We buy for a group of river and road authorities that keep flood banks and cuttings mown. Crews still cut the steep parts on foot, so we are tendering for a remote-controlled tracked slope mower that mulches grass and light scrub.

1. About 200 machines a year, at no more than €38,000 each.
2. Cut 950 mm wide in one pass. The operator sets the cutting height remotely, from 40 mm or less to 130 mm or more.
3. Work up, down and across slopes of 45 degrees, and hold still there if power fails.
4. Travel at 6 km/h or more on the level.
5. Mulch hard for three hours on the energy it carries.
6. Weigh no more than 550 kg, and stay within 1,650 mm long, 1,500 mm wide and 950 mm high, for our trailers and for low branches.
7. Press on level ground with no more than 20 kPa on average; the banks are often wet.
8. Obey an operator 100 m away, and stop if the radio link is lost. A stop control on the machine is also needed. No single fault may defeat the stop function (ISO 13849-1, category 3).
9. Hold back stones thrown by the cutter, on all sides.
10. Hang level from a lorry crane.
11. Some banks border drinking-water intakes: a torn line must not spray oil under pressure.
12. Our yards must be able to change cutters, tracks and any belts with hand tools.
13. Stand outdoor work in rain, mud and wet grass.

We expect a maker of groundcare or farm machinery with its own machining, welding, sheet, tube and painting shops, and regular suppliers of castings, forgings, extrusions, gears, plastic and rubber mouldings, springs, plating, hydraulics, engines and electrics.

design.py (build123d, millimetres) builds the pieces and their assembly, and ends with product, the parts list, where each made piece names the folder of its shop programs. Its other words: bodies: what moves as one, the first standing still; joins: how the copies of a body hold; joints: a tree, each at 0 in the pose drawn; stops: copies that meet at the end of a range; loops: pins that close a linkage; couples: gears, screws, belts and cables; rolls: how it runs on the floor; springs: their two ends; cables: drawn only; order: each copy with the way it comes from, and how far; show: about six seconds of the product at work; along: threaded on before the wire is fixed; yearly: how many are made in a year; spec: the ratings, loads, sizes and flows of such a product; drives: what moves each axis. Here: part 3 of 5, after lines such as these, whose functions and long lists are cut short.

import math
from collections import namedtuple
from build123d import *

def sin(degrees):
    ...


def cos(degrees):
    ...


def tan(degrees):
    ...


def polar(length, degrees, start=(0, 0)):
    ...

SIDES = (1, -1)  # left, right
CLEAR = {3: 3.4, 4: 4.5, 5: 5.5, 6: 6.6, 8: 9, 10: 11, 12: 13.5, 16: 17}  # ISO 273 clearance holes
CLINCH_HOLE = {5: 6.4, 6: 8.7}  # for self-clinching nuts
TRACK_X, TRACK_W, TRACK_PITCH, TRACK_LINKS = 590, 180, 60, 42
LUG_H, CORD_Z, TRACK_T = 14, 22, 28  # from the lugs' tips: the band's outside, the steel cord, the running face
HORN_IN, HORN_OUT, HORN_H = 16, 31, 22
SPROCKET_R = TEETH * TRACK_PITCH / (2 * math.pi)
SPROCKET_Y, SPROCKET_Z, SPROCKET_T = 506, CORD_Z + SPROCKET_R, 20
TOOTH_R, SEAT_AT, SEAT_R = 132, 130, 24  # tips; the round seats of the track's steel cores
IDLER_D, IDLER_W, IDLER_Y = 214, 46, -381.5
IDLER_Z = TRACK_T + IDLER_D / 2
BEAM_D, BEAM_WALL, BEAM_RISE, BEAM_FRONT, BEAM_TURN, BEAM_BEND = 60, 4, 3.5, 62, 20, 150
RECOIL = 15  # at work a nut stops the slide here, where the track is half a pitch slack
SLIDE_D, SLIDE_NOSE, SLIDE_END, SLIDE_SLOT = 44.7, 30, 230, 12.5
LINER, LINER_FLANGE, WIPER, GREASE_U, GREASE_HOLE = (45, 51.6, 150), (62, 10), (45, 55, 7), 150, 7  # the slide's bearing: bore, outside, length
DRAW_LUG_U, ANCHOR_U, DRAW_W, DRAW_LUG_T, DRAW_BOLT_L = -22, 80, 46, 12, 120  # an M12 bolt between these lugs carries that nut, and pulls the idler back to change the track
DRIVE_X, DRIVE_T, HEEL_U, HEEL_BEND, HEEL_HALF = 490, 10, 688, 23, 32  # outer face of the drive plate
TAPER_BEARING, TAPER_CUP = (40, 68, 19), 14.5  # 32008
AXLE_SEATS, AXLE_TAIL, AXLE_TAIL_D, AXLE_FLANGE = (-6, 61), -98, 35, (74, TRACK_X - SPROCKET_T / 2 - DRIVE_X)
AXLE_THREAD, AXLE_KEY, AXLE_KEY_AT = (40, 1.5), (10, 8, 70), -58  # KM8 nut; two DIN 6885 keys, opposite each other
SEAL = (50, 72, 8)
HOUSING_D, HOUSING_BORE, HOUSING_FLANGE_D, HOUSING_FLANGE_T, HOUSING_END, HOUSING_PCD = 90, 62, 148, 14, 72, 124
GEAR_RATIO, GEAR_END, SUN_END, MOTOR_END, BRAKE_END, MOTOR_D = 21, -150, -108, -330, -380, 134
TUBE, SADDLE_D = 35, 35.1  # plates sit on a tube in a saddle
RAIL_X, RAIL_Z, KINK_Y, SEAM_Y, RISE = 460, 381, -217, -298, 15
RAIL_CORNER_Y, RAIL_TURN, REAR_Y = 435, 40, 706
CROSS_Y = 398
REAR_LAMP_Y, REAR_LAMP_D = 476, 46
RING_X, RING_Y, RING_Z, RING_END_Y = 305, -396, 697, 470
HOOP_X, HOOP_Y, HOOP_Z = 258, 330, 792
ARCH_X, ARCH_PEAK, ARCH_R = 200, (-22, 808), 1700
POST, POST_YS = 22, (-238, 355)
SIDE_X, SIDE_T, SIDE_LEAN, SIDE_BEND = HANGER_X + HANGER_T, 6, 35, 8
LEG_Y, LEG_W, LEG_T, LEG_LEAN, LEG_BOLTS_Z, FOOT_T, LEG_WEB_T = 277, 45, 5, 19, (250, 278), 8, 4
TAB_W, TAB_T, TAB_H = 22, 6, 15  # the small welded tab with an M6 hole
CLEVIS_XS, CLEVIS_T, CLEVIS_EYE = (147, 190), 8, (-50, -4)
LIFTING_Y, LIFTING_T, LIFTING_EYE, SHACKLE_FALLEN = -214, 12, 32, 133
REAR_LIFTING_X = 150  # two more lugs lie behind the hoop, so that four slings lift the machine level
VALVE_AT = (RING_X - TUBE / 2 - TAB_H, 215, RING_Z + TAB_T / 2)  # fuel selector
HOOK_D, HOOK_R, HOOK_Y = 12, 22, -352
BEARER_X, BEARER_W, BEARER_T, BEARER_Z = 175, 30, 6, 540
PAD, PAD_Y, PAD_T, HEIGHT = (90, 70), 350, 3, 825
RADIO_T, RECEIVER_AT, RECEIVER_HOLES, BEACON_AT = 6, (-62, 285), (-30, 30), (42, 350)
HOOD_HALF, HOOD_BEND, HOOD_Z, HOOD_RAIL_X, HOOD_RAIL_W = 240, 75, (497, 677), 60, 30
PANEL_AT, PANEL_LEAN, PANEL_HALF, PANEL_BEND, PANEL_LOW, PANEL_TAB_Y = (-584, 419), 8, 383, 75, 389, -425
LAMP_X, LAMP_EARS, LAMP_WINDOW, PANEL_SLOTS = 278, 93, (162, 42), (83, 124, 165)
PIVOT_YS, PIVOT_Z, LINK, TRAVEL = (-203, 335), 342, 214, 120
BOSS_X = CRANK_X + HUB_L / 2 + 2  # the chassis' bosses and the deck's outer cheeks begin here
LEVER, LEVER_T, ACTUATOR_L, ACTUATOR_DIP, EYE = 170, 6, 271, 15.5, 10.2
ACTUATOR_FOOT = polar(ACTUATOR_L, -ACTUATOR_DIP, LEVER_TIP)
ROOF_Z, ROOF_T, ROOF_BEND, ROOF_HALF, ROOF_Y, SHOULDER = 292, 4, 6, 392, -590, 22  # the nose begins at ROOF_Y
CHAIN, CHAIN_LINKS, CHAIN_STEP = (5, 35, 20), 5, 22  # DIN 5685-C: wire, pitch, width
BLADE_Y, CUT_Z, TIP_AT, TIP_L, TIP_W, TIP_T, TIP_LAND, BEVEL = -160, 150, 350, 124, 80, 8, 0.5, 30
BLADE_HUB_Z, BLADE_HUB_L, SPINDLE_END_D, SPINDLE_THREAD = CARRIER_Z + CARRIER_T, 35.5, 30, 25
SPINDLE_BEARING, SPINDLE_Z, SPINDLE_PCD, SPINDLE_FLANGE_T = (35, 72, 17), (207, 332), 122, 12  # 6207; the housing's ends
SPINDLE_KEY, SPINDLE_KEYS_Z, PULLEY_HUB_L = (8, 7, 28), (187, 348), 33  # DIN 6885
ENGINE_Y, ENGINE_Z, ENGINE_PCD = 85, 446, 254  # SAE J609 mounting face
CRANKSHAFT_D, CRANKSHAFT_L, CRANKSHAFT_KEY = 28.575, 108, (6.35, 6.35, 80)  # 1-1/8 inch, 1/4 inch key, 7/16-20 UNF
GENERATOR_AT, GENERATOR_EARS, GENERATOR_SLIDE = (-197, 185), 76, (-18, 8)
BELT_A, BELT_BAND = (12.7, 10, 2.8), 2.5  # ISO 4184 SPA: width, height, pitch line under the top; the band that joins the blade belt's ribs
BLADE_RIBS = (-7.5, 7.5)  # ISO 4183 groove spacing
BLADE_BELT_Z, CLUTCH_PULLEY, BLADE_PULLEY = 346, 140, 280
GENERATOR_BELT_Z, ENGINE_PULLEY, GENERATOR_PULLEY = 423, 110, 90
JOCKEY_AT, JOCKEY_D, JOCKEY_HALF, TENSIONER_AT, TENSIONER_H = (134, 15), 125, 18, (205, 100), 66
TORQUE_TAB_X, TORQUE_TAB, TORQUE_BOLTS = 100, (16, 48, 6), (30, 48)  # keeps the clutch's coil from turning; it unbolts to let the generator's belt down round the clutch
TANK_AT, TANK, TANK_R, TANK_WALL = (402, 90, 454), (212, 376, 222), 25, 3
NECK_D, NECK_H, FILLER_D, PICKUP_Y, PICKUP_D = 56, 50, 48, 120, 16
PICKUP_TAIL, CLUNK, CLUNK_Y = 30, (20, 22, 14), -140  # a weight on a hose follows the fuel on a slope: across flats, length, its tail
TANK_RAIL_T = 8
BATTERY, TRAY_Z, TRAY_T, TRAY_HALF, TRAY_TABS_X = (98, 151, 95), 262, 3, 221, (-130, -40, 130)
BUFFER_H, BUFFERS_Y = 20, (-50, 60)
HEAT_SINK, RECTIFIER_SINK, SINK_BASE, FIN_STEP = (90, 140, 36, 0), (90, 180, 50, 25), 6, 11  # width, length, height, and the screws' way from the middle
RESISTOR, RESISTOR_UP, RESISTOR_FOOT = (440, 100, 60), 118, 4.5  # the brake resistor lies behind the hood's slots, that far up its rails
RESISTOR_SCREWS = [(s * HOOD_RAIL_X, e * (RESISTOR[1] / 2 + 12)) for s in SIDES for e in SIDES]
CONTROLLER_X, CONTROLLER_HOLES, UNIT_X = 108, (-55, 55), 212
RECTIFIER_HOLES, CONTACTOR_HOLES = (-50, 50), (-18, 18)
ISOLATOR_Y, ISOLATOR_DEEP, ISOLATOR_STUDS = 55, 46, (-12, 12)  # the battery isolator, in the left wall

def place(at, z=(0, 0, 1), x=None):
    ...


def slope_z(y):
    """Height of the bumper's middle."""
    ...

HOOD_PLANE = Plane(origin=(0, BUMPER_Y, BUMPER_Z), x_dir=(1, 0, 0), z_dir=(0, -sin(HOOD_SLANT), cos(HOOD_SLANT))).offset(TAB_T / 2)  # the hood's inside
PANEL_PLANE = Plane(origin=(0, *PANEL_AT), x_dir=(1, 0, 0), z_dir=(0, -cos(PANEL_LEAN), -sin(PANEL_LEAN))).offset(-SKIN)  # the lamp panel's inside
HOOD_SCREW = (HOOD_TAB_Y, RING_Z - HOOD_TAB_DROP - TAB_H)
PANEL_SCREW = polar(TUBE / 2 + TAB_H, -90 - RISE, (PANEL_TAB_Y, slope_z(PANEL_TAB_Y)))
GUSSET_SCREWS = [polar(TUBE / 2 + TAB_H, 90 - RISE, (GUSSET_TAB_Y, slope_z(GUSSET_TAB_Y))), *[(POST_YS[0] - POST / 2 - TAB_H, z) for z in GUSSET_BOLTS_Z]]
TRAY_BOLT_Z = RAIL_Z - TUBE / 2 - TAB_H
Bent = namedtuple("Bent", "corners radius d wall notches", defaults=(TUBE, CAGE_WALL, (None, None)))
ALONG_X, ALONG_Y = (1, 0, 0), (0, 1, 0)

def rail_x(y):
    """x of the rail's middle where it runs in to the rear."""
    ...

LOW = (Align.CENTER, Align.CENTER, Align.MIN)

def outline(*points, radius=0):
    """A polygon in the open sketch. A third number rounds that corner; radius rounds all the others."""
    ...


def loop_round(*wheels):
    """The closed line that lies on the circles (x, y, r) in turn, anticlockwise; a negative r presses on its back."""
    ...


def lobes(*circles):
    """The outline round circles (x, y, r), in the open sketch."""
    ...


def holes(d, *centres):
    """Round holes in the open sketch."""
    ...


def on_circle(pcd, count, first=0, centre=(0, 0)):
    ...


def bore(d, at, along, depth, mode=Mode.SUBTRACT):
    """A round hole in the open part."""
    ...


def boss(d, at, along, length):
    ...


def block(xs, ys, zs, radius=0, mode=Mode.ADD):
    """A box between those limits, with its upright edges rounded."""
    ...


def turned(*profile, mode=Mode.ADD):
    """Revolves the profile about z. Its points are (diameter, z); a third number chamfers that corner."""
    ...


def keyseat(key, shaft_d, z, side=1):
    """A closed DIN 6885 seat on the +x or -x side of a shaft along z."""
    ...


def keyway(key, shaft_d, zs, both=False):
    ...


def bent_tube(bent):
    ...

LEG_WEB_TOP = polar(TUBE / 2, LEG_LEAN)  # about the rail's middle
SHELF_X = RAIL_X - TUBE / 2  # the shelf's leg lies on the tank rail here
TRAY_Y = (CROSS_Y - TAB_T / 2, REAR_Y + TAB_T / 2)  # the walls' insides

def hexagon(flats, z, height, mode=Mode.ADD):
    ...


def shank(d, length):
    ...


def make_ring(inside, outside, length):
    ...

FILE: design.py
def make_clinch_nut(d):
    body, height = {5: (8.7, 2), 6: (11, 4)}[d]
    with BuildPart() as nut:
        turned((d, -0.9), (CLINCH_HOLE[d], -0.9), (CLINCH_HOLE[d], 0), (body, 0), (body, height), (d, height))
    return nut.part


def make_stud(length):
    with BuildPart() as stud:
        turned((0, 0), (6, 0), (6, length, 0.6), (0, length))
    return stud.part


GREASE_NIPPLE_D = 6  # thread, major diameter
GREASE_NIPPLE_DEEP = 5.5  # length of the thread
GREASE_NIPPLE_AF = 7  # hexagon, across flats
GREASE_NIPPLE_BODY = 3  # height of the hexagon
GREASE_NIPPLE_ANGLE = 0  # the head's lean from the thread's axis
GREASE_NIPPLE_Z = 3  # height at which the head's axis leaves the thread's
GREASE_NIPPLE_OUT = 0  # along the head's axis to its foot
GREASE_NIPPLE_HEAD = 6.5  # diameter of the head's bead, which the coupler grips


def make_grease_nipple_nipple():
    lean = math.radians(GREASE_NIPPLE_ANGLE)
    along = (math.sin(lean), 0, math.cos(lean))
    with BuildPart() as nipple:
        Cylinder(GREASE_NIPPLE_D / 2, GREASE_NIPPLE_DEEP, align=(Align.CENTER, Align.CENTER, Align.MAX))
        chamfer(nipple.edges().group_by(Axis.Z)[0], 0.6)
        with BuildSketch():
            RegularPolygon(GREASE_NIPPLE_AF / 2, 6, major_radius=False, rotation=30)  # a flat faces +x
        extrude(amount=GREASE_NIPPLE_BODY)
        with BuildSketch(Plane(origin=(0, 0, GREASE_NIPPLE_Z), x_dir=(along[2], 0, -along[0]), z_dir=(0, -1, 0))):  # half the head
            f = GREASE_NIPPLE_OUT
            Polygon((0, 0), (3, 0), (3, f), (2.45, f + 1.4), (2.45, f + 2.8), (GREASE_NIPPLE_HEAD / 2, f + 3.8), (GREASE_NIPPLE_HEAD / 2, f + 4.9), (1.6, f + 7.5), (0, f + 7.5), align=None)
        revolve(axis=Axis((0, 0, GREASE_NIPPLE_Z), along))
        with Locations(Plane(origin=(0, 0, GREASE_NIPPLE_Z), x_dir=(along[2], 0, -along[0]), z_dir=along).offset(GREASE_NIPPLE_OUT + 7.5)):
            Cylinder(1, 1, mode=Mode.SUBTRACT)
            with Locations((0, 0, -0.9)):
                Sphere(0.9)  # the ball that closes it
        with Locations((0, 0, -GREASE_NIPPLE_DEEP)):
            Cylinder(1.25, GREASE_NIPPLE_DEEP + GREASE_NIPPLE_Z, align=(Align.CENTER, Align.CENTER, Align.MIN), mode=Mode.SUBTRACT)
    return nipple.part


def make_wiper():
    _, outside, width = WIPER
    with BuildPart() as wiper:  # its rubber jacket is 0.3 over the bore, and its lip bears on the slide
        turned((outside + 0.3, 0), (outside + 0.3, width, 0.5), (SLIDE_D + 2, width), (SLIDE_D + 2, 3), (SLIDE_D - 0.2, -2.5), (SLIDE_D + 2, -3), (SLIDE_D + 5, 0))
    return wiper.part


def make_key(key):
    width, height, length = key
    with BuildPart() as part:
        with BuildSketch(Plane.YZ):
            SlotOverall(length, width, rotation=90)
        extrude(amount=height)
    return part.part


def make_bush(size):
    inside, outside, length, collar = size
    with BuildPart() as bush:  # it is sold 0.05 over its bore
        turned((inside, 1.5), (collar, 1.5), (collar, 0), (outside + 0.05, 0), (outside + 0.05, 1.5 - length, 0.5), (inside, 1.5 - length))
    return bush.part


def make_bearing_ring(size, outer):
    inside, outside, width = size
    split = round(inside + 0.32 * (outside - inside), 1)
    return make_ring(split + 0.1, outside, width) if outer else make_ring(inside, split, width)


def make_taper_cup():
    with BuildPart() as cup:
        turned((56.5, 0), (TAPER_BEARING[1], 0, 0.5), (TAPER_BEARING[1], TAPER_CUP), (63.6, TAPER_CUP))
    return cup.part


def make_taper_cone():
    inside, _, width = TAPER_BEARING
    with BuildPart() as cone:  # with its rollers and cage
        turned((inside, 0), (47, 0), (47, 2), (57.4, 2), (63.5, TAPER_CUP), (60, 16.5), (54, 16.5), (54, width), (inside, width, 0.5))
    return cone.part


def make_shaft_seal():
    inside, outside, width = SEAL
    with BuildPart() as seal:  # its rubber jacket is 0.3 over the bore
        turned((outside + 0.3, 0, 0.5), (outside + 0.3, width), (inside + 3, width), (inside, width - 0.6), (inside + 3, width - 2.5), (inside, 2.2), (inside + 4, 0.5), (inside + 6, 2), (inside + 6, width - 2.2), (outside - 6, width - 2.2), (outside - 6, 0))
    return seal.part


def make_axle_nut():
    with BuildPart() as nut:  # KM8, with a nylon locking insert
        turned((AXLE_THREAD[0], 0), (50, 0), (58, 2.3), (58, 9), (AXLE_THREAD[0], 9))
        with PolarLocations(29, 4):
            Box(5, 6, 30, mode=Mode.SUBTRACT)
    return nut.part


def make_track():
    """Drawn in the side view, (y, z), with its width along z."""
    line = lambda out: loop_round((SPROCKET_Y, SPROCKET_Z, SPROCKET_R + out), (IDLER_Y, IDLER_Z, IDLER_Z - CORD_Z + out))
    cord, back, face, edge = line(0), CORD_Z - LUG_H, CORD_Z - TRACK_T, TRACK_W / 2
    plan = lambda points, height: Wire.make_polygon([(along, -height, across) for along, across in points])
    lug = lambda s, half, height: plan([(a + half * w, s * b) for w in SIDES for a, b in ((5, 11), (5, 46), (-3, 56), (-3, edge))[::w]], height)
    lugs = {s: Solid.make_loft([lug(s, 12, back - 3), lug(s, 3.5, CORD_Z)], ruled=True) for s in SIDES}
    pad = lambda s, grow, height: plan([(a * (6 + grow), s * (50 + b * (22 + grow))) for a, b in ((-1, -1), (1, -1), (1, 1), (-1, 1))], height)
    pads = {s: Solid.make_loft([pad(s, 4, back - 3), pad(s, 0, back + 7)], ruled=True) for s in SIDES}
    with BuildPart() as core:  # a steel core in its rubber, with two guide horns
        bore(2 * SEAT_R - 0.4, (0, SPROCKET_R - SEAT_AT, -HORN_IN), (0, 0, 1), 2 * HORN_IN, Mode.ADD)
        block((-30, 30), (-40, -face - 3), (-HORN_IN, HORN_IN), mode=Mode.SUBTRACT)
        for z in (HORN_IN, -HORN_OUT):
            with BuildSketch(Plane.XY.offset(z)):
                outline((-19, -face - 3), (19, -face - 3), (7, HORN_H - face), (-7, HORN_H - face))
            extrude(amount=HORN_OUT - HORN_IN)
    first = cord.param_at_point(cord.closest_points(Vertex(SPROCKET_Y, 0, 0))[0])
    at = lambda k: place(cord.position_at((u := (first + k / TRACK_LINKS) % 1)), (0, 0, 1), cord.tangent_at(u))
    with BuildPart() as track:
        extrude(Face(line(back), [line(face)]), amount=edge, both=True)
        add([at(k + shift) * shape for k in range(TRACK_LINKS) for shift, shape in ((0.5, core.part), (0.25, lugs[1]), (0.75, lugs[-1]), (0.77, pads[1]), (0.27, pads[-1]))])
        add([at(k) * Solid.make_box(24, 40, 24, Plane((-12, -back - 1, -12))) for k in range(TRACK_LINKS)], mode=Mode.SUBTRACT)
    return track.part


def make_gear_case():
    with BuildPart() as case:
        turned((70, -DRIVE_T), (HOUSING_FLANGE_D, -DRIVE_T), (HOUSING_FLANGE_D, -32, 1), (MOTOR_D, -32), (MOTOR_D, GEAR_END, 1), (22.2, GEAR_END), (22.2, GEAR_END + 8),
               (112, GEAR_END + 8), (112, -58), (56.1, -58), (56.1, -18), (70, -18))
        for x, y in on_circle(HOUSING_PCD, 6, 30):
            bore(10, (x, y, -DRIVE_T), (0, 0, -1), 20)
    return case.part


def make_gear_output():
    with BuildPart() as carrier:  # hollow shaft and planet carriers
        turned((AXLE_TAIL_D, -19, 0.5), (56, -19), (56, -58.5), (110, -58.5), (110, GEAR_END + 8.5), (23, GEAR_END + 8.5), (23, SUN_END + 1), (0, SUN_END + 1), (0, AXLE_TAIL - 3), (AXLE_TAIL_D, AXLE_TAIL - 3))
        keyway(AXLE_KEY, AXLE_TAIL_D, (AXLE_TAIL - 3, -19), both=True)
    return carrier.part


MOTOR_PLUGS = ((-18, 86, -215), (18, 86, -215))  # power, and Hall sensors with brake


def make_motor_stator():
    with BuildPart() as motor:
        turned((22.1, GEAR_END), (MOTOR_D, GEAR_END), (MOTOR_D, GEAR_END - 14), (MOTOR_D - 12, GEAR_END - 14), (MOTOR_D - 12, MOTOR_END + 14), (MOTOR_D, MOTOR_END + 14), (MOTOR_D, MOTOR_END), (22.1, MOTOR_END),
               (22.1, MOTOR_END + 20), (78, MOTOR_END + 20), (78, GEAR_END - 20), (22.1, GEAR_END - 20))
        with Locations((0, 0, (GEAR_END + MOTOR_END) / 2)), PolarLocations(MOTOR_D / 2 - 4, 16):
            Box(7, 4, GEAR_END - MOTOR_END - 28)
        block((-36, 36), (48, MOTOR_PLUGS[0][1] - 8), (-245, -185))
        for x, y, z in MOTOR_PLUGS:
            boss(24, (x, y - 8, z), ALONG_Y, 8)
    return motor.part


def make_motor_rotor():
    with BuildPart() as rotor:  # with the sun gear and the brake's disc
        turned((0, SUN_END), (22, SUN_END), (22, GEAR_END - 21), (76, GEAR_END - 21), (76, MOTOR_END + 21), (22, MOTOR_END + 21), (22, MOTOR_END - 2), (100, MOTOR_END - 2), (100, MOTOR_END - 11), (0, MOTOR_END - 11))
    return rotor.part


def make_motor_brake():
    with BuildPart() as brake:
        turned((102, MOTOR_END), (128, MOTOR_END), (128, BRAKE_END, 4), (0, BRAKE_END), (0, MOTOR_END - 11.3), (102, MOTOR_END - 11.3))
    return brake.part


CYLINDERS = (-45, -135)  # the V opens to the front
ENGINE_PLUG, STARTER_STUD, FUEL_INLET = (60, 150, 150), (150, 150, 165), (205, -40, 235)

def make_engine_crankcase():
    with BuildPart() as case:
        turned((40.1, 0), (286, 0), (286, 26, 3), (262, 26), (268, 90), (256, 170), (220, 200), (40.1, 200))
        for x, y in on_circle(ENGINE_PCD, 4, 45):
            bore(10, (x, y, 0), (0, 0, 1), 23)
        for way in CYLINDERS:
            barrel = Plane(origin=(0, 0, 118), x_dir=(0, 0, 1), z_dir=(cos(way), sin(way), 0))
            for start, length, size, radius in ((95, 135, (104, 96), 30), *[(136 + 12 * k, 4, (144, 134), 24) for k in range(7)], (222, 20, (138, 124), 14), (242, 30, (112, 92), 20)):
                with BuildSketch(barrel.offset(start)):
                    RectangleRounded(*size, radius)
                extrude(amount=length)
            with Locations(barrel.offset(242)), GridLocations(120, 104, 2, 2):
                Cylinder(5.5, 7, align=LOW)
        cover = Plane(origin=(*polar(272, CYLINDERS[0]), 0), x_dir=polar(1, CYLINDERS[0] + 90), z_dir=polar(1, CYLINDERS[0]))
        with BuildSketch(cover):  # the bracket on the left rocker cover, with its two screws
            outline((-24, 92), (18, 92), (18, 126), (44, 134), (44, 178), (6, 178), (-24, 150), radius=5)
        extrude(amount=2.5)
        with BuildSketch(cover.offset(2.5)):
            with Locations((27, 146), (27, 166)):
                RegularPolygon(5, 6, major_radius=False)
        extrude(amount=5)
        block((-26, 26), (-315, -90), (168, 199), 10)  # inlet manifold and throttle body
        boss(52, (0, -297, 170), (0, 0, 1), 92)
        boss(34, (0, -297, 246), (0, -1, 0), 42)
        boss(36, (-58, -315, 245), (0, -1, 0), 14)
        block((-70, -20), (-315, -295), (232, 262))
        boss(72, (*STARTER_STUD[:2], 40), (0, 0, 1), 115)  # starter
        boss(8, STARTER_STUD, (0, 0, -1), 12)
        block((70, 150), (70, 150), (120, 150), 10)
        boss(70, (-120, -10, 65), (-1, 0, 0), 85)  # oil filter
        block((42, 78), (100, ENGINE_PLUG[1]), (138, 162))
    return case.part


# The air cleaner's levels: z, front, rear, half width at nose and tail, corner
AIR_CLEANER = ((264, -321, -115, 50, 92, 20), (292, -329, -111, 60, 102, 24), (301, -326, -112, 59, 101, 24), (303, -323, -112, 57, 98, 23), (305, -325, -112, 59, 100, 24),  # the lid's seam
               (334, -315, -115, 57, 96, 22), (352, -303, -125, 50, 84, 20), (358, -289, -137, 42, 72, 16))


def make_engine_shroud():
    rounded = lambda z, front, rear, nose, tail, corner: Wire.make_polygon([(s * x, y, z) for s in SIDES for x, y in ((nose - corner, front), (nose, front + corner), (tail, rear))[::s]])
    with BuildPart() as shroud:
        turned((0, 200), (330, 200), (330, 282), (306, 304), (284, 306), (280, 326, 6), (0, 334))
        with Locations((0, 0, 330)), PolarLocations(92, 24):  # the fan's grille
            Box(76, 9, 16, mode=Mode.SUBTRACT)
        for way in CYLINDERS:
            with BuildSketch(Plane(origin=(0, 0, 200), x_dir=(cos(way), sin(way), 0))):
                outline((100, -80), (232, -68, 22), (232, 68, 22), (100, 80))
            extrude(amount=52)
        add(Solid.make_loft([rounded(*level) for level in AIR_CLEANER], ruled=True))
        add(Solid.make_loft([rounded(350, -267, -133, 46, 66, 14), rounded(HEIGHT - ENGINE_Z - 2, -247, -167, 32, 44, 12)], ruled=True))
        for s in SIDES:  # a wedge-shaped scoop in each flank
            scoop = ((-285, ((62, 316), (75, 316), (75, 319))), (-85, ((70, 318), (130, 312), (130, 362))))
            add(Solid.make_loft([Wire.make_polygon([(s * x, y, z) for x, z in section]) for y, section in scoop], ruled=True), mode=Mode.SUBTRACT)
        block((140, 205), (-143, -53), (232, 286), 6)  # control unit and fuel pump
        boss(9, FUEL_INLET, (-1, 0, 0), 50)
    return shroud.part


def make_engine_silencer():
    with BuildPart() as can:
        with Locations(Location((0, -345, 38), (0, 90, 0))):
            Cylinder(54, 340)
        fillet(can.edges().filter_by(GeomType.CIRCLE), 14)
        for way in CYLINDERS:
            x, y = polar(232, way)
            bent_tube(Bent([(x, y, 49), (x, y, 12), (x * 0.8, y - 140, 22)], 24, 32, 0))
        bent_tube(Bent([(-160, -345, 38), (-255, -345, 38), (-255, -390, -104), (-255, -535, -96)], 40, 34, 2))  # the tail pipe blows forward over the deck's nose, away from the tanks
    return can.part


def make_crankshaft():
    with BuildPart() as shaft:
        turned((11.11, -CRANKSHAFT_L), (CRANKSHAFT_D, -CRANKSHAFT_L, 1), (CRANKSHAFT_D, -6), (40, -6), (40, 199), (0, 199), (0, 34 - CRANKSHAFT_L), (11.11, 34 - CRANKSHAFT_L))
        keyseat(CRANKSHAFT_KEY, CRANKSHAFT_D, -54)
    return shaft.part


def make_clutch_bolt():
    with BuildPart() as bolt:  # with its captive washer
        Cylinder(22, 5, align=LOW)
        hexagon(16, 5, 7)
        shank(11.11, 30)
    return bolt.part


def grooved_rim(pitch_d, z, grooves=(0,)):
    """Points of an SPA pulley's rim, upward."""
    width, height, under = BELT_A
    top, deep = pitch_d + 2 * under, height + 3
    floor = width / 2 - deep * tan(20)
    groove = ((top, -width / 2), (top - 2 * deep, -floor), (top - 2 * deep, floor), (top, width / 2))
    return [(top, z + grooves[0] - width / 2 - 3), *[(d, z + middle + up) for middle in grooves for d, up in groove], (top, z + grooves[-1] + width / 2 + 3)]


CLUTCH_Z = (ENGINE_Z - CRANKSHAFT_L - 2, 410)


def make_engine_pulley():
    rim, low, top = grooved_rim(ENGINE_PULLEY, GENERATOR_BELT_Z), CLUTCH_Z[1], ENGINE_Z - 6
    with BuildPart() as pulley:
        turned((CRANKSHAFT_D, low), (52, low), (52, rim[0][1]), *rim, (52, rim[-1][1]), (52, top), (CRANKSHAFT_D, top))
        keyway(CRANKSHAFT_KEY, CRANKSHAFT_D, (low, top))
    return pulley.part


def make_clutch_rotor():
    (low, top), rim = CLUTCH_Z, grooved_rim(CLUTCH_PULLEY, BLADE_BELT_Z, BLADE_RIBS)
    with BuildPart() as rotor:  # drawn engaged; without current, armature and pulley run free of the hub and are braked
        turned((CRANKSHAFT_D, low), (56, low), (56, rim[0][1]), *rim, (90, rim[-1][1]), (90, 368), (166, 368), (166, 384), (56, 384), (56, top - 2), (62, top - 2), (62, top), (CRANKSHAFT_D, top))
        keyway(CRANKSHAFT_KEY, CRANKSHAFT_D, CLUTCH_Z)
    return rotor.part


def make_clutch_coil():
    with BuildPart() as coil:
        turned((56.1, 384.5), (160, 384.5), (160, 407.5, 2), (56.1, 407.5))
        block((70, TORQUE_TAB_X + 18), (-18, 18), (402, 406), 6)
        with Locations((TORQUE_TAB_X, 0, 404)):
            Box(TORQUE_TAB[0] + 0.6, TORQUE_TAB[2] + 0.3, 4, mode=Mode.SUBTRACT)
        block((-10, 10), (70, 96), (388, 404))  # plug
    return coil.part


def make_blade_pulley():
    rim, low = grooved_rim(BLADE_PULLEY, BLADE_BELT_Z, BLADE_RIBS), SPINDLE_Z[1]
    with BuildPart() as pulley:
        turned((SPINDLE_END_D, low), (44, low), (44, low + 3), (64, low + 3), (64, BLADE_BELT_Z - 4), (248, BLADE_BELT_Z - 4), (248, rim[0][1]), *rim, (248, rim[-1][1]), (248, BLADE_BELT_Z + 4), (64, BLADE_BELT_Z + 4),
               (64, low + PULLEY_HUB_L), (SPINDLE_END_D, low + PULLEY_HUB_L))
        keyway(SPINDLE_KEY, SPINDLE_END_D, (low, low + PULLEY_HUB_L))
        for x, y in on_circle(160, 6):
            bore(56, (x, y, low), (0, 0, 1), PULLEY_HUB_L)
    return pulley.part


BLADE_BELT_LINE = ((0, BLADE_Y, BLADE_PULLEY / 2), (*JOCKEY_AT, -JOCKEY_D / 2 - BELT_A[2] - BELT_BAND), (0, ENGINE_Y, CLUTCH_PULLEY / 2))
GENERATOR_BELT_LINE = ((0, ENGINE_Y, ENGINE_PULLEY / 2), (*GENERATOR_AT, GENERATOR_PULLEY / 2))


def make_belt(wheels, ribs=(0,)):
    """One wedge belt, or several ribs under one band."""
    (width, height, under), line = BELT_A, loop_round(*wheels)
    way, narrow, back = line.tangent_at(0), width / 2 - height * tan(20), under + BELT_BAND
    wedges = [(out, middle + up) for middle in ribs for out, up in ((under, width / 2), (under - height, narrow), (under - height, -narrow), (under, -width / 2))[::-1]]
    with BuildPart() as belt:
        with BuildSketch(Plane(origin=line.position_at(0), x_dir=(way.Y, -way.X, 0), z_dir=way)):
            outline(*wedges, *[(back, wedges[end][1]) for end in (-1, 0) if ribs[1:]])
        sweep(path=line)
    return belt.part


def make_tensioner():
    reach, roller = math.dist(JOCKEY_AT, TENSIONER_AT), BLADE_BELT_Z - ROOF_Z
    low, top = roller - JOCKEY_HALF - 0.5, roller + JOCKEY_HALF + 0.5
    with BuildPart() as arm:  # its housing holds a rubber spring; a spanner on the hexagon preloads the belt, and one bolt from above clamps it
        turned((0, 0), (58, 0), (58, 6), (50, 6), (50, TENSIONER_H - 14), (0, TENSIONER_H - 14))
        hexagon(36, TENSIONER_H - 14, 14)
        with BuildSketch(Plane.XY.offset(low)):
            lobes((0, 0, 28), (reach, 0, 15))
        extrude(amount=-8)
        boss(17, (reach, 0, low), (0, 0, 1), top - low)
        boss(26, (reach, 0, top), (0, 0, 1), 5)
        bore(CLEAR[10], (0, 0, 0), (0, 0, 1), TENSIONER_H)
    return arm.part


def make_tensioner_roller():
    half = [(17.1, JOCKEY_HALF), (JOCKEY_D + 8, JOCKEY_HALF), (JOCKEY_D + 8, JOCKEY_HALF - 2), (JOCKEY_D, JOCKEY_HALF - 3)]
    with BuildPart() as roller:
        turned(*[(d, -z) for d, z in half], *reversed(half))
    return roller.part


def make_generator_case():
    with BuildPart() as case:
        with BuildSketch():
            lobes((0, -GENERATOR_EARS, 12), (0, 0, 59.5), (0, GENERATOR_EARS, 12), (0, 0, 59.5))
            holes(10, (0, -GENERATOR_EARS), (0, GENERATOR_EARS))
        extrude(amount=16)
        turned((0, 16), (118, 16), (118, 130), (128, 130), (128, 150, 5), (0, 150))
        with Locations((0, 0, 80)), PolarLocations(60, 14):
            Box(7, 4, 100)
        turned((0, 0), (20.1, 0), (20.1, 20), (80, 20), (80, 128), (0, 128), mode=Mode.SUBTRACT)
        boss(30, (0, 0, 150), (0, 0, 1), 10)  # plug
    return case.part


def make_generator_rotor():
    rim = grooved_rim(GENERATOR_PULLEY, GENERATOR_BELT_Z - ENGINE_Z)
    with BuildPart() as rotor:
        turned((0, rim[0][1]), *rim, (20, rim[-1][1]), (20, 20.5), (78, 20.5), (78, 127.5), (0, 127.5))
    return rotor.part


EYE_W, ACTUATOR_OUTLET = 29.8, (-34, 46, 42)  # both eyes of the actuator are slotted for a 6 mm tab


def make_actuator_body():
    with BuildPart() as body:
        with BuildSketch(Plane.XY.offset(20)):
            SlotCenterPoint((0, 23), (0, 46), 52)
        extrude(amount=45)
        boss(42, (0, 46, 65), (0, 0, 1), 92)  # motor
        boss(38, (0, 0, 65), (0, 0, 1), ACTUATOR_L - 101)
        block((-EYE_W / 2, EYE_W / 2), (-14, 14), (0, 20))
        boss(28, (-EYE_W / 2, 0, 0), ALONG_X, EYE_W)
        block((-3.2, 3.2), (-20, 20), (-20, 17), mode=Mode.SUBTRACT)
        bore(EYE, (-20, 0, 0), ALONG_X, 40)
        bore(25.2, (0, 0, 65), (0, 0, 1), ACTUATOR_L)
        boss(12, ACTUATOR_OUTLET, ALONG_X, 10)  # cable outlet
    return body.part


def make_actuator_rod():
    with BuildPart() as rod:
        boss(25, (0, 0, 66), (0, 0, 1), ACTUATOR_L - 86)
        block((-EYE_W / 2, EYE_W / 2), (-13, 13), (ACTUATOR_L - 35, ACTUATOR_L))
        boss(26, (-EYE_W / 2, 0, ACTUATOR_L), ALONG_X, EYE_W)
        block((-3.2, 3.2), (-20, 20), (ACTUATOR_L - 29, ACTUATOR_L + 20), mode=Mode.SUBTRACT)
        bore(EYE, (-20, 0, ACTUATOR_L), ALONG_X, 40)
    return rod.part


def make_chain():
    """Hangs down from the origin, where the rod bears in its first link."""
    wire, pitch, width = CHAIN
    r = (width - wire) / 2
    straight = (pitch + wire) / 2 - r
    with BuildPart() as link:
        with BuildSketch(Plane.XZ):
            with Locations((r, 0)):
                RegularPolygon(wire / 2, 8)  # the wire is round
        sweep(path=loop_round((0, straight, r), (0, -straight, r)))
    step = pitch - 0.02
    return Part([Location((0, 0, -pitch / 2 - k * step), (0, 0, 90 * (k + 1))) * Rot(90, 0, 0) * link.part.solid() for k in range(CHAIN_LINKS)])


SHACKLE_IN, SHACKLE_EYE = 14, 12  # half the opening; an eye's thickness


def make_shackle():
    leg = SHACKLE_IN + SHACKLE_EYE / 2
    with BuildPart() as bow:  # the pin runs along z, the bow stands along y
        bent_tube(Bent([(0, 8, -leg), (0, 62, -leg), (0, 62, leg), (0, 8, leg)], leg - 0.5, 11, 0))
        for z in (SHACKLE_IN, -SHACKLE_IN - SHACKLE_EYE):
            boss(26, (0, 0, z), (0, 0, 1), SHACKLE_EYE)
        bore(12.3, (0, 0, 0), (0, 0, 1), 40)
        bore(12, (0, 0, 0), (0, 0, -1), 40)
    return bow.part


def make_shackle_pin():
    with BuildPart() as pin:
        shank(12, 2 * (SHACKLE_IN + SHACKLE_EYE) + 1)
        Cylinder(9, 3, align=LOW)
        block((-7, 7), (-3, 3), (3, 16))
    return pin.part


def make_lamp_housing():
    with BuildPart() as lamp:
        block((-76, 76), (-18, 18), (-40, 2), 8)
        block((-LAMP_EARS - 8, LAMP_EARS + 8), (-9, 9), (-8, 0), 4)
        for s in SIDES:
            bore(6, (s * LAMP_EARS, 0, 0), (0, 0, -1), 8)
    return lamp.part


def make_lamp_lens():
    with BuildPart() as lens:
        block((-70, 70), (-14, 14), (2, 4), 9)
        for k in range(6):
            add(Solid.make_cone(10.5, 6, 2.5, Plane((22.5 * (k - 2.5), 0, 4))))
    return lens.part


def make_round_lamp():
    with BuildPart() as lamp:
        Cylinder(REAR_LAMP_D / 2, 30, align=LOW)
        fillet(lamp.edges().sort_by(Axis.Z)[-1], 20)
        shank(6, 5.5)
    return lamp.part


def make_beacon():
    with BuildPart() as lamp:
        turned((0, 0), (38, 0), (38, 24, 5), (0, 24))
        shank(6, 6)
    return lamp.part


def box_unit(size, screws, d=5, radius=4):
    """An electric unit that is screwed on from beneath."""
    block((-size[0] / 2, size[0] / 2), (-size[1] / 2, size[1] / 2), (0, size[2]), radius)
    for x, y in screws:
        bore(d, (x, y, 0), (0, 0, 1), 10)


def make_receiver():
    with BuildPart() as unit:
        box_unit((92, 44, 28), [(x, 0) for x in RECEIVER_HOLES])
        boss(14, (46, -6, 14), ALONG_X, 10)  # plug
    return unit.part


CONTROLLER_STUDS, CONTROLLER_STUD_Y, CONTROLLER_SOCKET_Y, CONTROLLER_H = (-36, -18, 0, 18, 36), 20, 56, 44  # minus, plus and three phases
RECTIFIER_STUDS, RECTIFIER_H, CONTACTOR_H, FUSE_H = ((0, 58), (0, 36), (14, -42), (0, -42), (-14, -42), (0, 14), (0, -14)), 46, 48, 25  # likewise, then battery and chopper


def make_motor_controller():
    with BuildPart() as unit:
        box_unit((100, 150, 36), [(0, y) for y in CONTROLLER_HOLES])
        for x in CONTROLLER_STUDS:
            boss(10, (x, CONTROLLER_STUD_Y, CONTROLLER_H), (0, 0, -1), 8)
        block((-16, 16), (CONTROLLER_SOCKET_Y - 8, CONTROLLER_SOCKET_Y + 8), (36, CONTROLLER_H))  # signal socket
    return unit.part


def make_rectifier():
    with BuildPart() as unit:
        box_unit((44, 140, 40), [(0, y) for y in RECTIFIER_HOLES])
        for x, y in RECTIFIER_STUDS:
            boss(10, (x, y, RECTIFIER_H), (0, 0, -1), 6)
    return unit.part


def make_contactor():
    with BuildPart() as unit:
        box_unit((40, 66, CONTACTOR_H - 8), [(0, y) for y in CONTACTOR_HOLES])
        for y in CONTACTOR_HOLES:
            boss(10, (0, y, CONTACTOR_H), (0, 0, -1), 8)
    return unit.part


def make_heat_sink(size, screws):
    width, length, height, beside = size
    fins = [x for k in range(-8, 9) if k and abs(x := beside + k * FIN_STEP) < width / 2]
    with BuildPart() as sink:
        block((-width / 2, width / 2), (-length / 2, length / 2), (0, SINK_BASE))
        with Locations(*[(x, 0, 0) for x in fins]):
            Box(2, length, height, align=LOW)
        for y in screws:
            bore(CLEAR[5], (beside, y, 0), (0, 0, 1), SINK_BASE)
    return sink.part


def make_brake_resistor():
    (length, width, height), lift = RESISTOR, 6
    with BuildPart() as resistor:  # a finned aluminium case on four feet
        block((-length / 2, length / 2), (-width / 2, width / 2), (lift, height - 18))
        with GridLocations(0, (width - 4) / 8, 1, 9), Locations((0, 0, lift)):
            Box(length, 4, height - lift, align=LOW)
        for x, y in RESISTOR_SCREWS:
            for reach, thick in ((22, RESISTOR_FOOT), (0, lift)):
                block((x - 12, x + 12), sorted(math.copysign(width / 2 + out, y) for out in (-4, reach)), (0, thick))
            bore(CLEAR[6], (x, y, 0), (0, 0, 1), RESISTOR_FOOT)
    return resistor.part


def make_isolator():
    with BuildPart() as switch:  # it is put through the wall from inside
        turned((0, 8 - ISOLATOR_DEEP), (46, 8 - ISOLATOR_DEEP, 2), (46, 0), (22, 0), (22, 13), (12, 13), (12, 20), (0, 20))
        block((-10, 10), (-3, 3), (20, 36), 2)
        for x in ISOLATOR_STUDS:
            boss(10, (x, 0, -ISOLATOR_DEEP), (0, 0, 1), 8)
    return switch.part


def make_terminal_fuse():
    with BuildPart() as fuse:
        shank(5, 7)
        boss(12, (0, 0, 0), (0, 0, 1), 9)
        block((-11, 11), (-11, 11), (9, FUSE_H - 5), 3)
        boss(10, (0, 0, FUSE_H), (0, 0, -1), 5)
    return fuse.part


TERMINALS, TERMINAL_Z = ((-32, -60), (32, -60)), BATTERY[2] + 5


def make_battery():
    with BuildPart() as battery:
        block((-BATTERY[0] / 2, BATTERY[0] / 2), (-BATTERY[1] / 2, BATTERY[1] / 2), (0, BATTERY[2]), 4)
        for x, y in TERMINALS:
            boss(12, (x, y, TERMINAL_Z), (0, 0, -1), 5)
            bore(5, (x, y, TERMINAL_Z), (0, 0, -1), 9)
    return battery.part


def make_buffer():
    with BuildPart() as buffer:
        turned((0, 0), (25, 0), (25, BUFFER_H), (6, BUFFER_H), (6, BUFFER_H - 8), (0, BUFFER_H - 8))
        shank(6, 10)
    return buffer.part


GLAND = {20: (25, 27, 8, 13), 25: (30, 30, 9, 17.5)}  # across flats, height, thread's length, bore


def make_gland(d):
    flats, height, length, inside = GLAND[d]
    with BuildPart() as gland:  # its rubber insert, with a hole for each cable, isn't drawn
        hexagon(flats, 0, 6.5)
        turned((0, -length), (d, -length), (d, 6.5), (flats, 6.5), (flats, height - 6), (inside + 5, height), (0, height))
        bore(inside, (0, 0, -length), (0, 0, 1), height + length)
    return gland.part


def make_thin_nut(d, flats, height):
    with BuildPart() as nut:
        hexagon(flats, 0, height)
        bore(d, (0, 0, 0), (0, 0, 1), height)
    return nut.part


def panel_unit(collar, height, depth):
    """The body of a unit for a 22 mm panel hole."""
    turned((0, -depth), (20, -depth), (20, -13), (22, -13), (22, 0), (collar, 0), (collar, height, 1), (0, height))


def make_stop_body():
    with BuildPart() as body:
        panel_unit(28, 22, 40)
        bore(18.2, (0, 0, 8), (0, 0, 1), 20)
    return body.part


def make_stop_head():
    with BuildPart() as head:
        turned((0, 14), (18, 14), (18, 27.5), (26, 27.5), (26, 37), (32, 38), (32, 42, 1.5), (0, 43))
    return head.part


def make_key_switch():
    with BuildPart() as switch:
        panel_unit(29, 10, 38)
        block((-1.2, 1.2), (-11, 11), (10, 18))
    return switch.part


def make_hour_meter():
    with BuildPart() as meter:
        panel_unit(29, 3, 30)
        block((-25, 25), (-15, 15), (3, 14), 3)
    return meter.part


def make_diagnostic_socket():
    with BuildPart() as socket:
        panel_unit(28, 16, 24)
    return socket.part


def make_filler_neck():
    with BuildPart() as neck:
        turned((FILLER_D, 0), (68, 0), (68, 4, 1), (NECK_D, 8), (NECK_D, NECK_H), (FILLER_D, NECK_H))
    return neck.part


def make_tank_cap():
    with BuildPart() as cap:
        turned((NECK_D, -20), (68, -20), (68, 5, 3), (40, 9), (0, 9), (0, 0), (NECK_D, 0))
        with Locations((0, 0, -8)), PolarLocations(34, 10):
            Box(7, 8, 20)
    return cap.part


def make_pickup():
    with BuildPart() as pickup:  # an elbow with a tail for the suction hose, in a barbed rubber grommet that the hole squeezes
        turned((0, -PICKUP_TAIL), (8, -PICKUP_TAIL), (8, -8), (PICKUP_D - 1, -8), (PICKUP_D + 3, -TANK_WALL - 0.8), (PICKUP_D + 1, -TANK_WALL - 0.8), (PICKUP_D + 1, 0), (28, 0), (28, 4), (16, 4), (16, 20, 2), (0, 20))
        boss(8, (0, 0, 13), ALONG_Y, 30)
    return pickup.part


def make_fuel_clunk():
    flats, length, tail = CLUNK
    with BuildPart() as clunk:
        hexagon(flats, 0, length)
        boss(8, (0, 0, length), (0, 0, 1), tail)
    return clunk.part


VALVE_TAIL, VALVE_TAIL_Z, VALVE_WAYS = 30, 26, (90, 180, 270)  # from the left tank, from the right tank, to the engine


def make_fuel_valve():
    with BuildPart() as valve:
        turned((0, 0), (20, 0), (20, 14), (32, 17), (32, 38, 2), (12, 38), (12, 44), (0, 44))
        block((-5, 5), (-8, 30), (44, 50), 4)  # lever
        for way in VALVE_WAYS:
            boss(8, (0, 0, VALVE_TAIL_Z), polar(1, way), VALVE_TAIL)
        shank(6, 6)
    return valve.part


# ================================================================ how it goes together

AT, BODIES, JOINS = {}, {"chassis": []}, []
UP, DOWN, FRONT, REAR = (0, 0, 1), (0, 0, -1), (0, -1, 0), (0, 1, 0)
HAND = {1: "left", -1: "right"}


def vector(v):
    return [round(c, 4) + 0.0 for c in Vector(v)]


def own_z(at):
    return Plane(at).z_dir


def copies(name, shape):
    return [at * shape for at in AT[name]]


def copy_of(name, at, body, **joins):
    """Records one more copy of a piece, and its joins (weld=[copies], press=[copies]); gives its name."""
    AT.setdefault(name, []).append(at.location if isinstance(at, Plane) else at)
    copy = f"{name}-{len(AT[name])}"
    BODIES.setdefault(body, []).append(copy)
    JOINS.extend([copy, other, kind] for kind, others in joins.items() for other in others)
    return copy


class Stage:
    """The steps that build one sub-assembly. What it fits belongs to its body, unless another is named."""

    def __init__(self, name, body):
        self.name, self.body, self.steps = name, body, []

    def put(self, names, way, travel, **how):
        coming = {"from": vector(Vector(way).normalized()), "travel": travel} if self.steps and way else {}
        self.steps.append({"put": names, **coming, **how})

    def fit(self, name, at=Location(), way=None, travel=40, body=None, **joins):
        """One copy; without a way it comes along its own z."""
        copy = copy_of(name, at, body or self.body, **joins)
        self.put([copy], way or own_z(at), travel)
        return copy

    def fit_all(self, name, frame, points, travel=40, body=None, **joins):
        """Copies at points of a frame, which all come along its z."""
        frame = frame.location if isinstance(frame, Plane) else frame
        names = [copy_of(name, frame * Location(p), body or self.body, **joins) for p in points]
        self.put(names, own_z(frame), travel)
        return names

    def bolt(self, d, length, frame, points=((0, 0),), grip=None, kind="Bolt", body=None):
        """Bolts whose heads bear on the frame's xy plane, and with a grip their lock nuts."""
        frame = frame.location if isinstance(frame, Plane) else frame
        bolts = self.fit_all(f"{kind} M{d}x{length}", frame, points, length + 5, body)
        if grip:
            self.fit_all(f"Nut M{d}", frame * turned_over(-grip), [(x, -y) for x, y in points], length - grip + 5, body)
        return bolts

    def take(self, stage, way=None, travel=0, **how):
        self.steps.append({"group": stage.name, "steps": stage.steps})
        self.put([f"@{stage.name}"], way, travel, **how)


def turned_over(z=0):
    return Location((0, 0, z), (180, 0, 0))


def facing(way, x, y=0, z=0):
    """A frame whose z points to the left (way 1) or to the right (-1), and whose y is up."""
    return place((x, y, z), (way, 0, 0), (0, way, 0))


def outward(side, x, y=0, z=0):
    return facing(side, side * x, y, z)


def handed(side, plane, thick):
    """The place of a flat piece on the left, or of its image on the right."""
    image = lambda v: (-v.X, v.Y, v.Z)
    return plane.location if side > 0 else place(image(plane.origin + plane.z_dir * thick), -Vector(image(plane.z_dir)), image(plane.x_dir))


def lengthwise(side, x, thick, y=0, z=0):
    """The place of a plate that is drawn in the side view, with its inner face at x."""
    return handed(side, Plane(facing(1, x, y, z)), thick)


def crosswise(side, x, y, z, thick):
    """The place of a plate that is drawn in the front view, with its middle at y."""
    return handed(side, Plane(origin=(x, y + thick / 2, z), x_dir=ALONG_X, z_dir=FRONT), thick)


def half_turn(side, x, y, z):
    return Location((side * x, y, z), (0, 0, 90 - 90 * side))


def tab_at(side, x, hole, pointing):
    return outward(side, x, *hole) * Rot(0, 0, side * (pointing - 90))


# Every screw that goes into a tapped hole, and each shackle pin, is set with medium threadlocker; all other bolts have lock nuts.
machine = Stage("machine", "chassis")
PLACES = {}  # copies that joints, drives and couples name

# ---- Chassis and cage
cross_tube = machine.fit("Cross tube", Pos(0, CROSS_Y, RAIL_Z))
rail = {1: machine.fit("Rail left", way=ALONG_X, weld=[cross_tube])}
rail[-1] = machine.fit("Rail right", way=(-1, 0, 0), weld=[cross_tube, rail[1]])
bumper = machine.fit("Bumper", way=(0, -cos(RISE), sin(RISE)), weld=rail.values())
ring = machine.fit("Top ring", way=UP, weld=rail.values())
arches = [machine.fit("Arch", Pos(s * ARCH_X, 0, 0), (0, 1, 0.4), weld=[ring]) for s in SIDES]
hoop = machine.fit("Hoop", Pos(0, HOOP_Y, HOOP_Z), (0, 1, 0.5), weld=[ring, *arches])
machine.fit("Antenna pad", Pos(0, PAD_Y, HOOP_Z + TUBE / 2), weld=[hoop])
RADIO = Pos(0, 0, HOOP_Z - TUBE / 2)
machine.fit("Radio plate", RADIO * Pos(0, HOOP_Y, 0), DOWN, weld=[hoop])
machine.fit("Actuator lug", facing(1, 0, REAR_Y, RAIL_Z), (0, ACTUATOR_FOOT[0] - REAR_Y, ACTUATOR_FOOT[1] - RAIL_Z), weld=rail.values())
TRAY_TABS = {-1: place((0, TRAY_Y[0], TRAY_BOLT_Z), FRONT, (-1, 0, 0)), 1: place((0, TRAY_Y[1], TRAY_BOLT_Z), REAR, ALONG_X)}
for x in TRAY_TABS_X:
    machine.fit("Tab", TRAY_TABS[-1] * Pos(-x, 0, 0), DOWN, weld=[cross_tube])
    machine.fit("Tab", TRAY_TABS[1] * Pos(x, 0, 0), DOWN, weld=[rail[1 if x > 0 else -1]])
GUSSET_TABS = list(zip(GUSSET_SCREWS, (90 - RISE, 180, 180)))
HOOD_SIDE, PANEL_SIDE = HOOD_HALF + HOOD_BEND, PANEL_HALF + PANEL_BEND
LAMP_SCREWS = [(s * LAMP_X + e * LAMP_EARS, 0) for s in SIDES for e in SIDES]
rear_lamp_at = {s: Location((s * rail_x(REAR_LAMP_Y), REAR_LAMP_Y, RAIL_Z + TUBE / 2 + TAB_T), (0, 0, s * RAIL_TURN)) for s in SIDES}
for s in SIDES:
    out, inward = (s, 0, 0), (-s, 0, 0)
    post = machine.fit(f"Front post {HAND[s]}", half_turn(s, RAIL_X, POST_YS[0], RING_Z), (s, 0, 1), weld=[rail[s], ring])
    machine.fit("Rear post", half_turn(s, RAIL_X, POST_YS[1], RING_Z), (s, 0, 1), weld=[rail[s], ring])
    machine.fit("Hook", Location((s * RAIL_X, HOOK_Y, slope_z(HOOK_Y)), (-RISE, 0, 0)) * Pos(0, 0, -(TUBE + HOOK_D) / 2), DOWN, weld=[bumper])
    plates = [machine.fit(f"Side plate {HAND[s]}", Pos(s * SIDE_X, 0, 0), out, weld=[rail[s]]), machine.fit("Rear lug", outward(s, SIDE_X, PIVOT_YS[1], PIVOT_Z), weld=[rail[s]])]
    for y, plate in zip(PIVOT_YS, plates):
        pivot = machine.fit("Pivot boss", outward(s, BOSS_X, y, PIVOT_Z), DOWN, 60, weld=[plate])
        machine.fit("Pivot gusset", crosswise(s, RAIL_X, y, RAIL_Z, SIDE_T), inward, weld=[pivot, rail[s]])
    cheeks = [machine.fit("Leg cheek", crosswise(s, RAIL_X, LEG_Y + e * (LEG_W + LEG_T) / 2, RAIL_Z, LEG_T), DOWN, weld=[rail[s]]) for e in SIDES]
    machine.fit("Leg foot", outward(s, DRIVE_X - DRIVE_T - FOOT_T, LEG_Y, LEG_BOLTS_Z[0]), weld=cheeks)
    machine.fit("Leg web", place((s * (RAIL_X + LEG_WEB_TOP[0]), LEG_Y, RAIL_Z + LEG_WEB_TOP[1]), (s * cos(LEG_LEAN), 0, sin(LEG_LEAN)), (0, s, 0)), weld=[*cheeks, rail[s]])
    for (hole, pointing), on in zip(GUSSET_TABS, (bumper, post, post)):
        machine.fit("Tab", tab_at(s, RAIL_X, hole, pointing), (0, *polar(1, pointing)), weld=[on])
    machine.fit("Tab", tab_at(s, PANEL_SIDE, PANEL_SCREW, -90 - RISE), DOWN, weld=[bumper])
    machine.fit("Tab", tab_at(s, HOOD_SIDE, HOOD_SCREW, -90), DOWN, weld=[ring])
    machine.fit("Tab", rear_lamp_at[s], weld=[rail[s]])
    machine.fit("Hood rail", HOOD_PLANE.location * Pos(s * HOOD_RAIL_X, 0, 0), weld=[bumper, ring])
    for x in CLEVIS_XS:
        machine.fit("Clevis lug", lengthwise(s, x - CLEVIS_T / 2, CLEVIS_T, RING_Y, RING_Z), FRONT, weld=[ring])
    machine.fit("Lifting lug", crosswise(s, RING_X, LIFTING_Y, RING_Z, LIFTING_T), UP, weld=[ring])
    machine.fit("Lifting lug", lengthwise(s, REAR_LIFTING_X - LIFTING_T / 2, LIFTING_T, HOOP_Y, HOOP_Z) * Rot(0, 0, -90), REAR, weld=[hoop])
    machine.fit("Tank rail", lengthwise(s, SHELF_X - TANK_RAIL_T, TANK_RAIL_T, TANK_AT[1], RAIL_Z), UP, weld=[rail[s]])
    machine.fit("Bearer", Pos(s * BEARER_X, 0, 0), weld=[cross_tube, rail[s]])
for x, _ in LAMP_SCREWS:
    machine.fit("Lamp tab", PANEL_PLANE.location * Pos(x, 0, 0), DOWN, weld=[bumper])
machine.fit("Tab", Location(VALVE_AT, (0, 0, 90)), weld=[ring])

# ---- Radio and brake resistor
RECEIVER, BEACON = RADIO * Location(RECEIVER_AT), RADIO * Location(BEACON_AT) * turned_over(-RADIO_T)
machine.fit("Receiver", RECEIVER, FRONT, 80)
machine.bolt(5, 12, RECEIVER * turned_over(-RADIO_T), [(x, 0) for x in RECEIVER_HOLES])
machine.fit("Beacon", BEACON, travel=10)
BRAKE_RESISTOR = HOOD_PLANE.location * Pos(0, RESISTOR_UP, 0) * turned_over(-TAB_T)
machine.fit("Brake resistor", BRAKE_RESISTOR, travel=60)
machine.bolt(6, 10, BRAKE_RESISTOR * Pos(0, 0, RESISTOR_FOOT), RESISTOR_SCREWS, kind="Flange bolt")

# ---- Undercarriages
BEAM = Location((0, IDLER_Y, IDLER_Z), (BEAM_RISE, 0, 0))
BEAM_WAY = Vector(0, cos(BEAM_RISE), sin(BEAM_RISE))
STOP_NUT_U = ANCHOR_U - DRAW_LUG_T - RECOIL


def wheel_bearing(stage, at, way, axle_body, wheel):
    """Both rings of a ball bearing; the outer one is pressed into the wheel."""
    stage.put([copy_of("Wheel bearing inner ring", at, axle_body), copy_of("Wheel bearing outer ring", at, stage.body, press=[wheel])], way, 30)
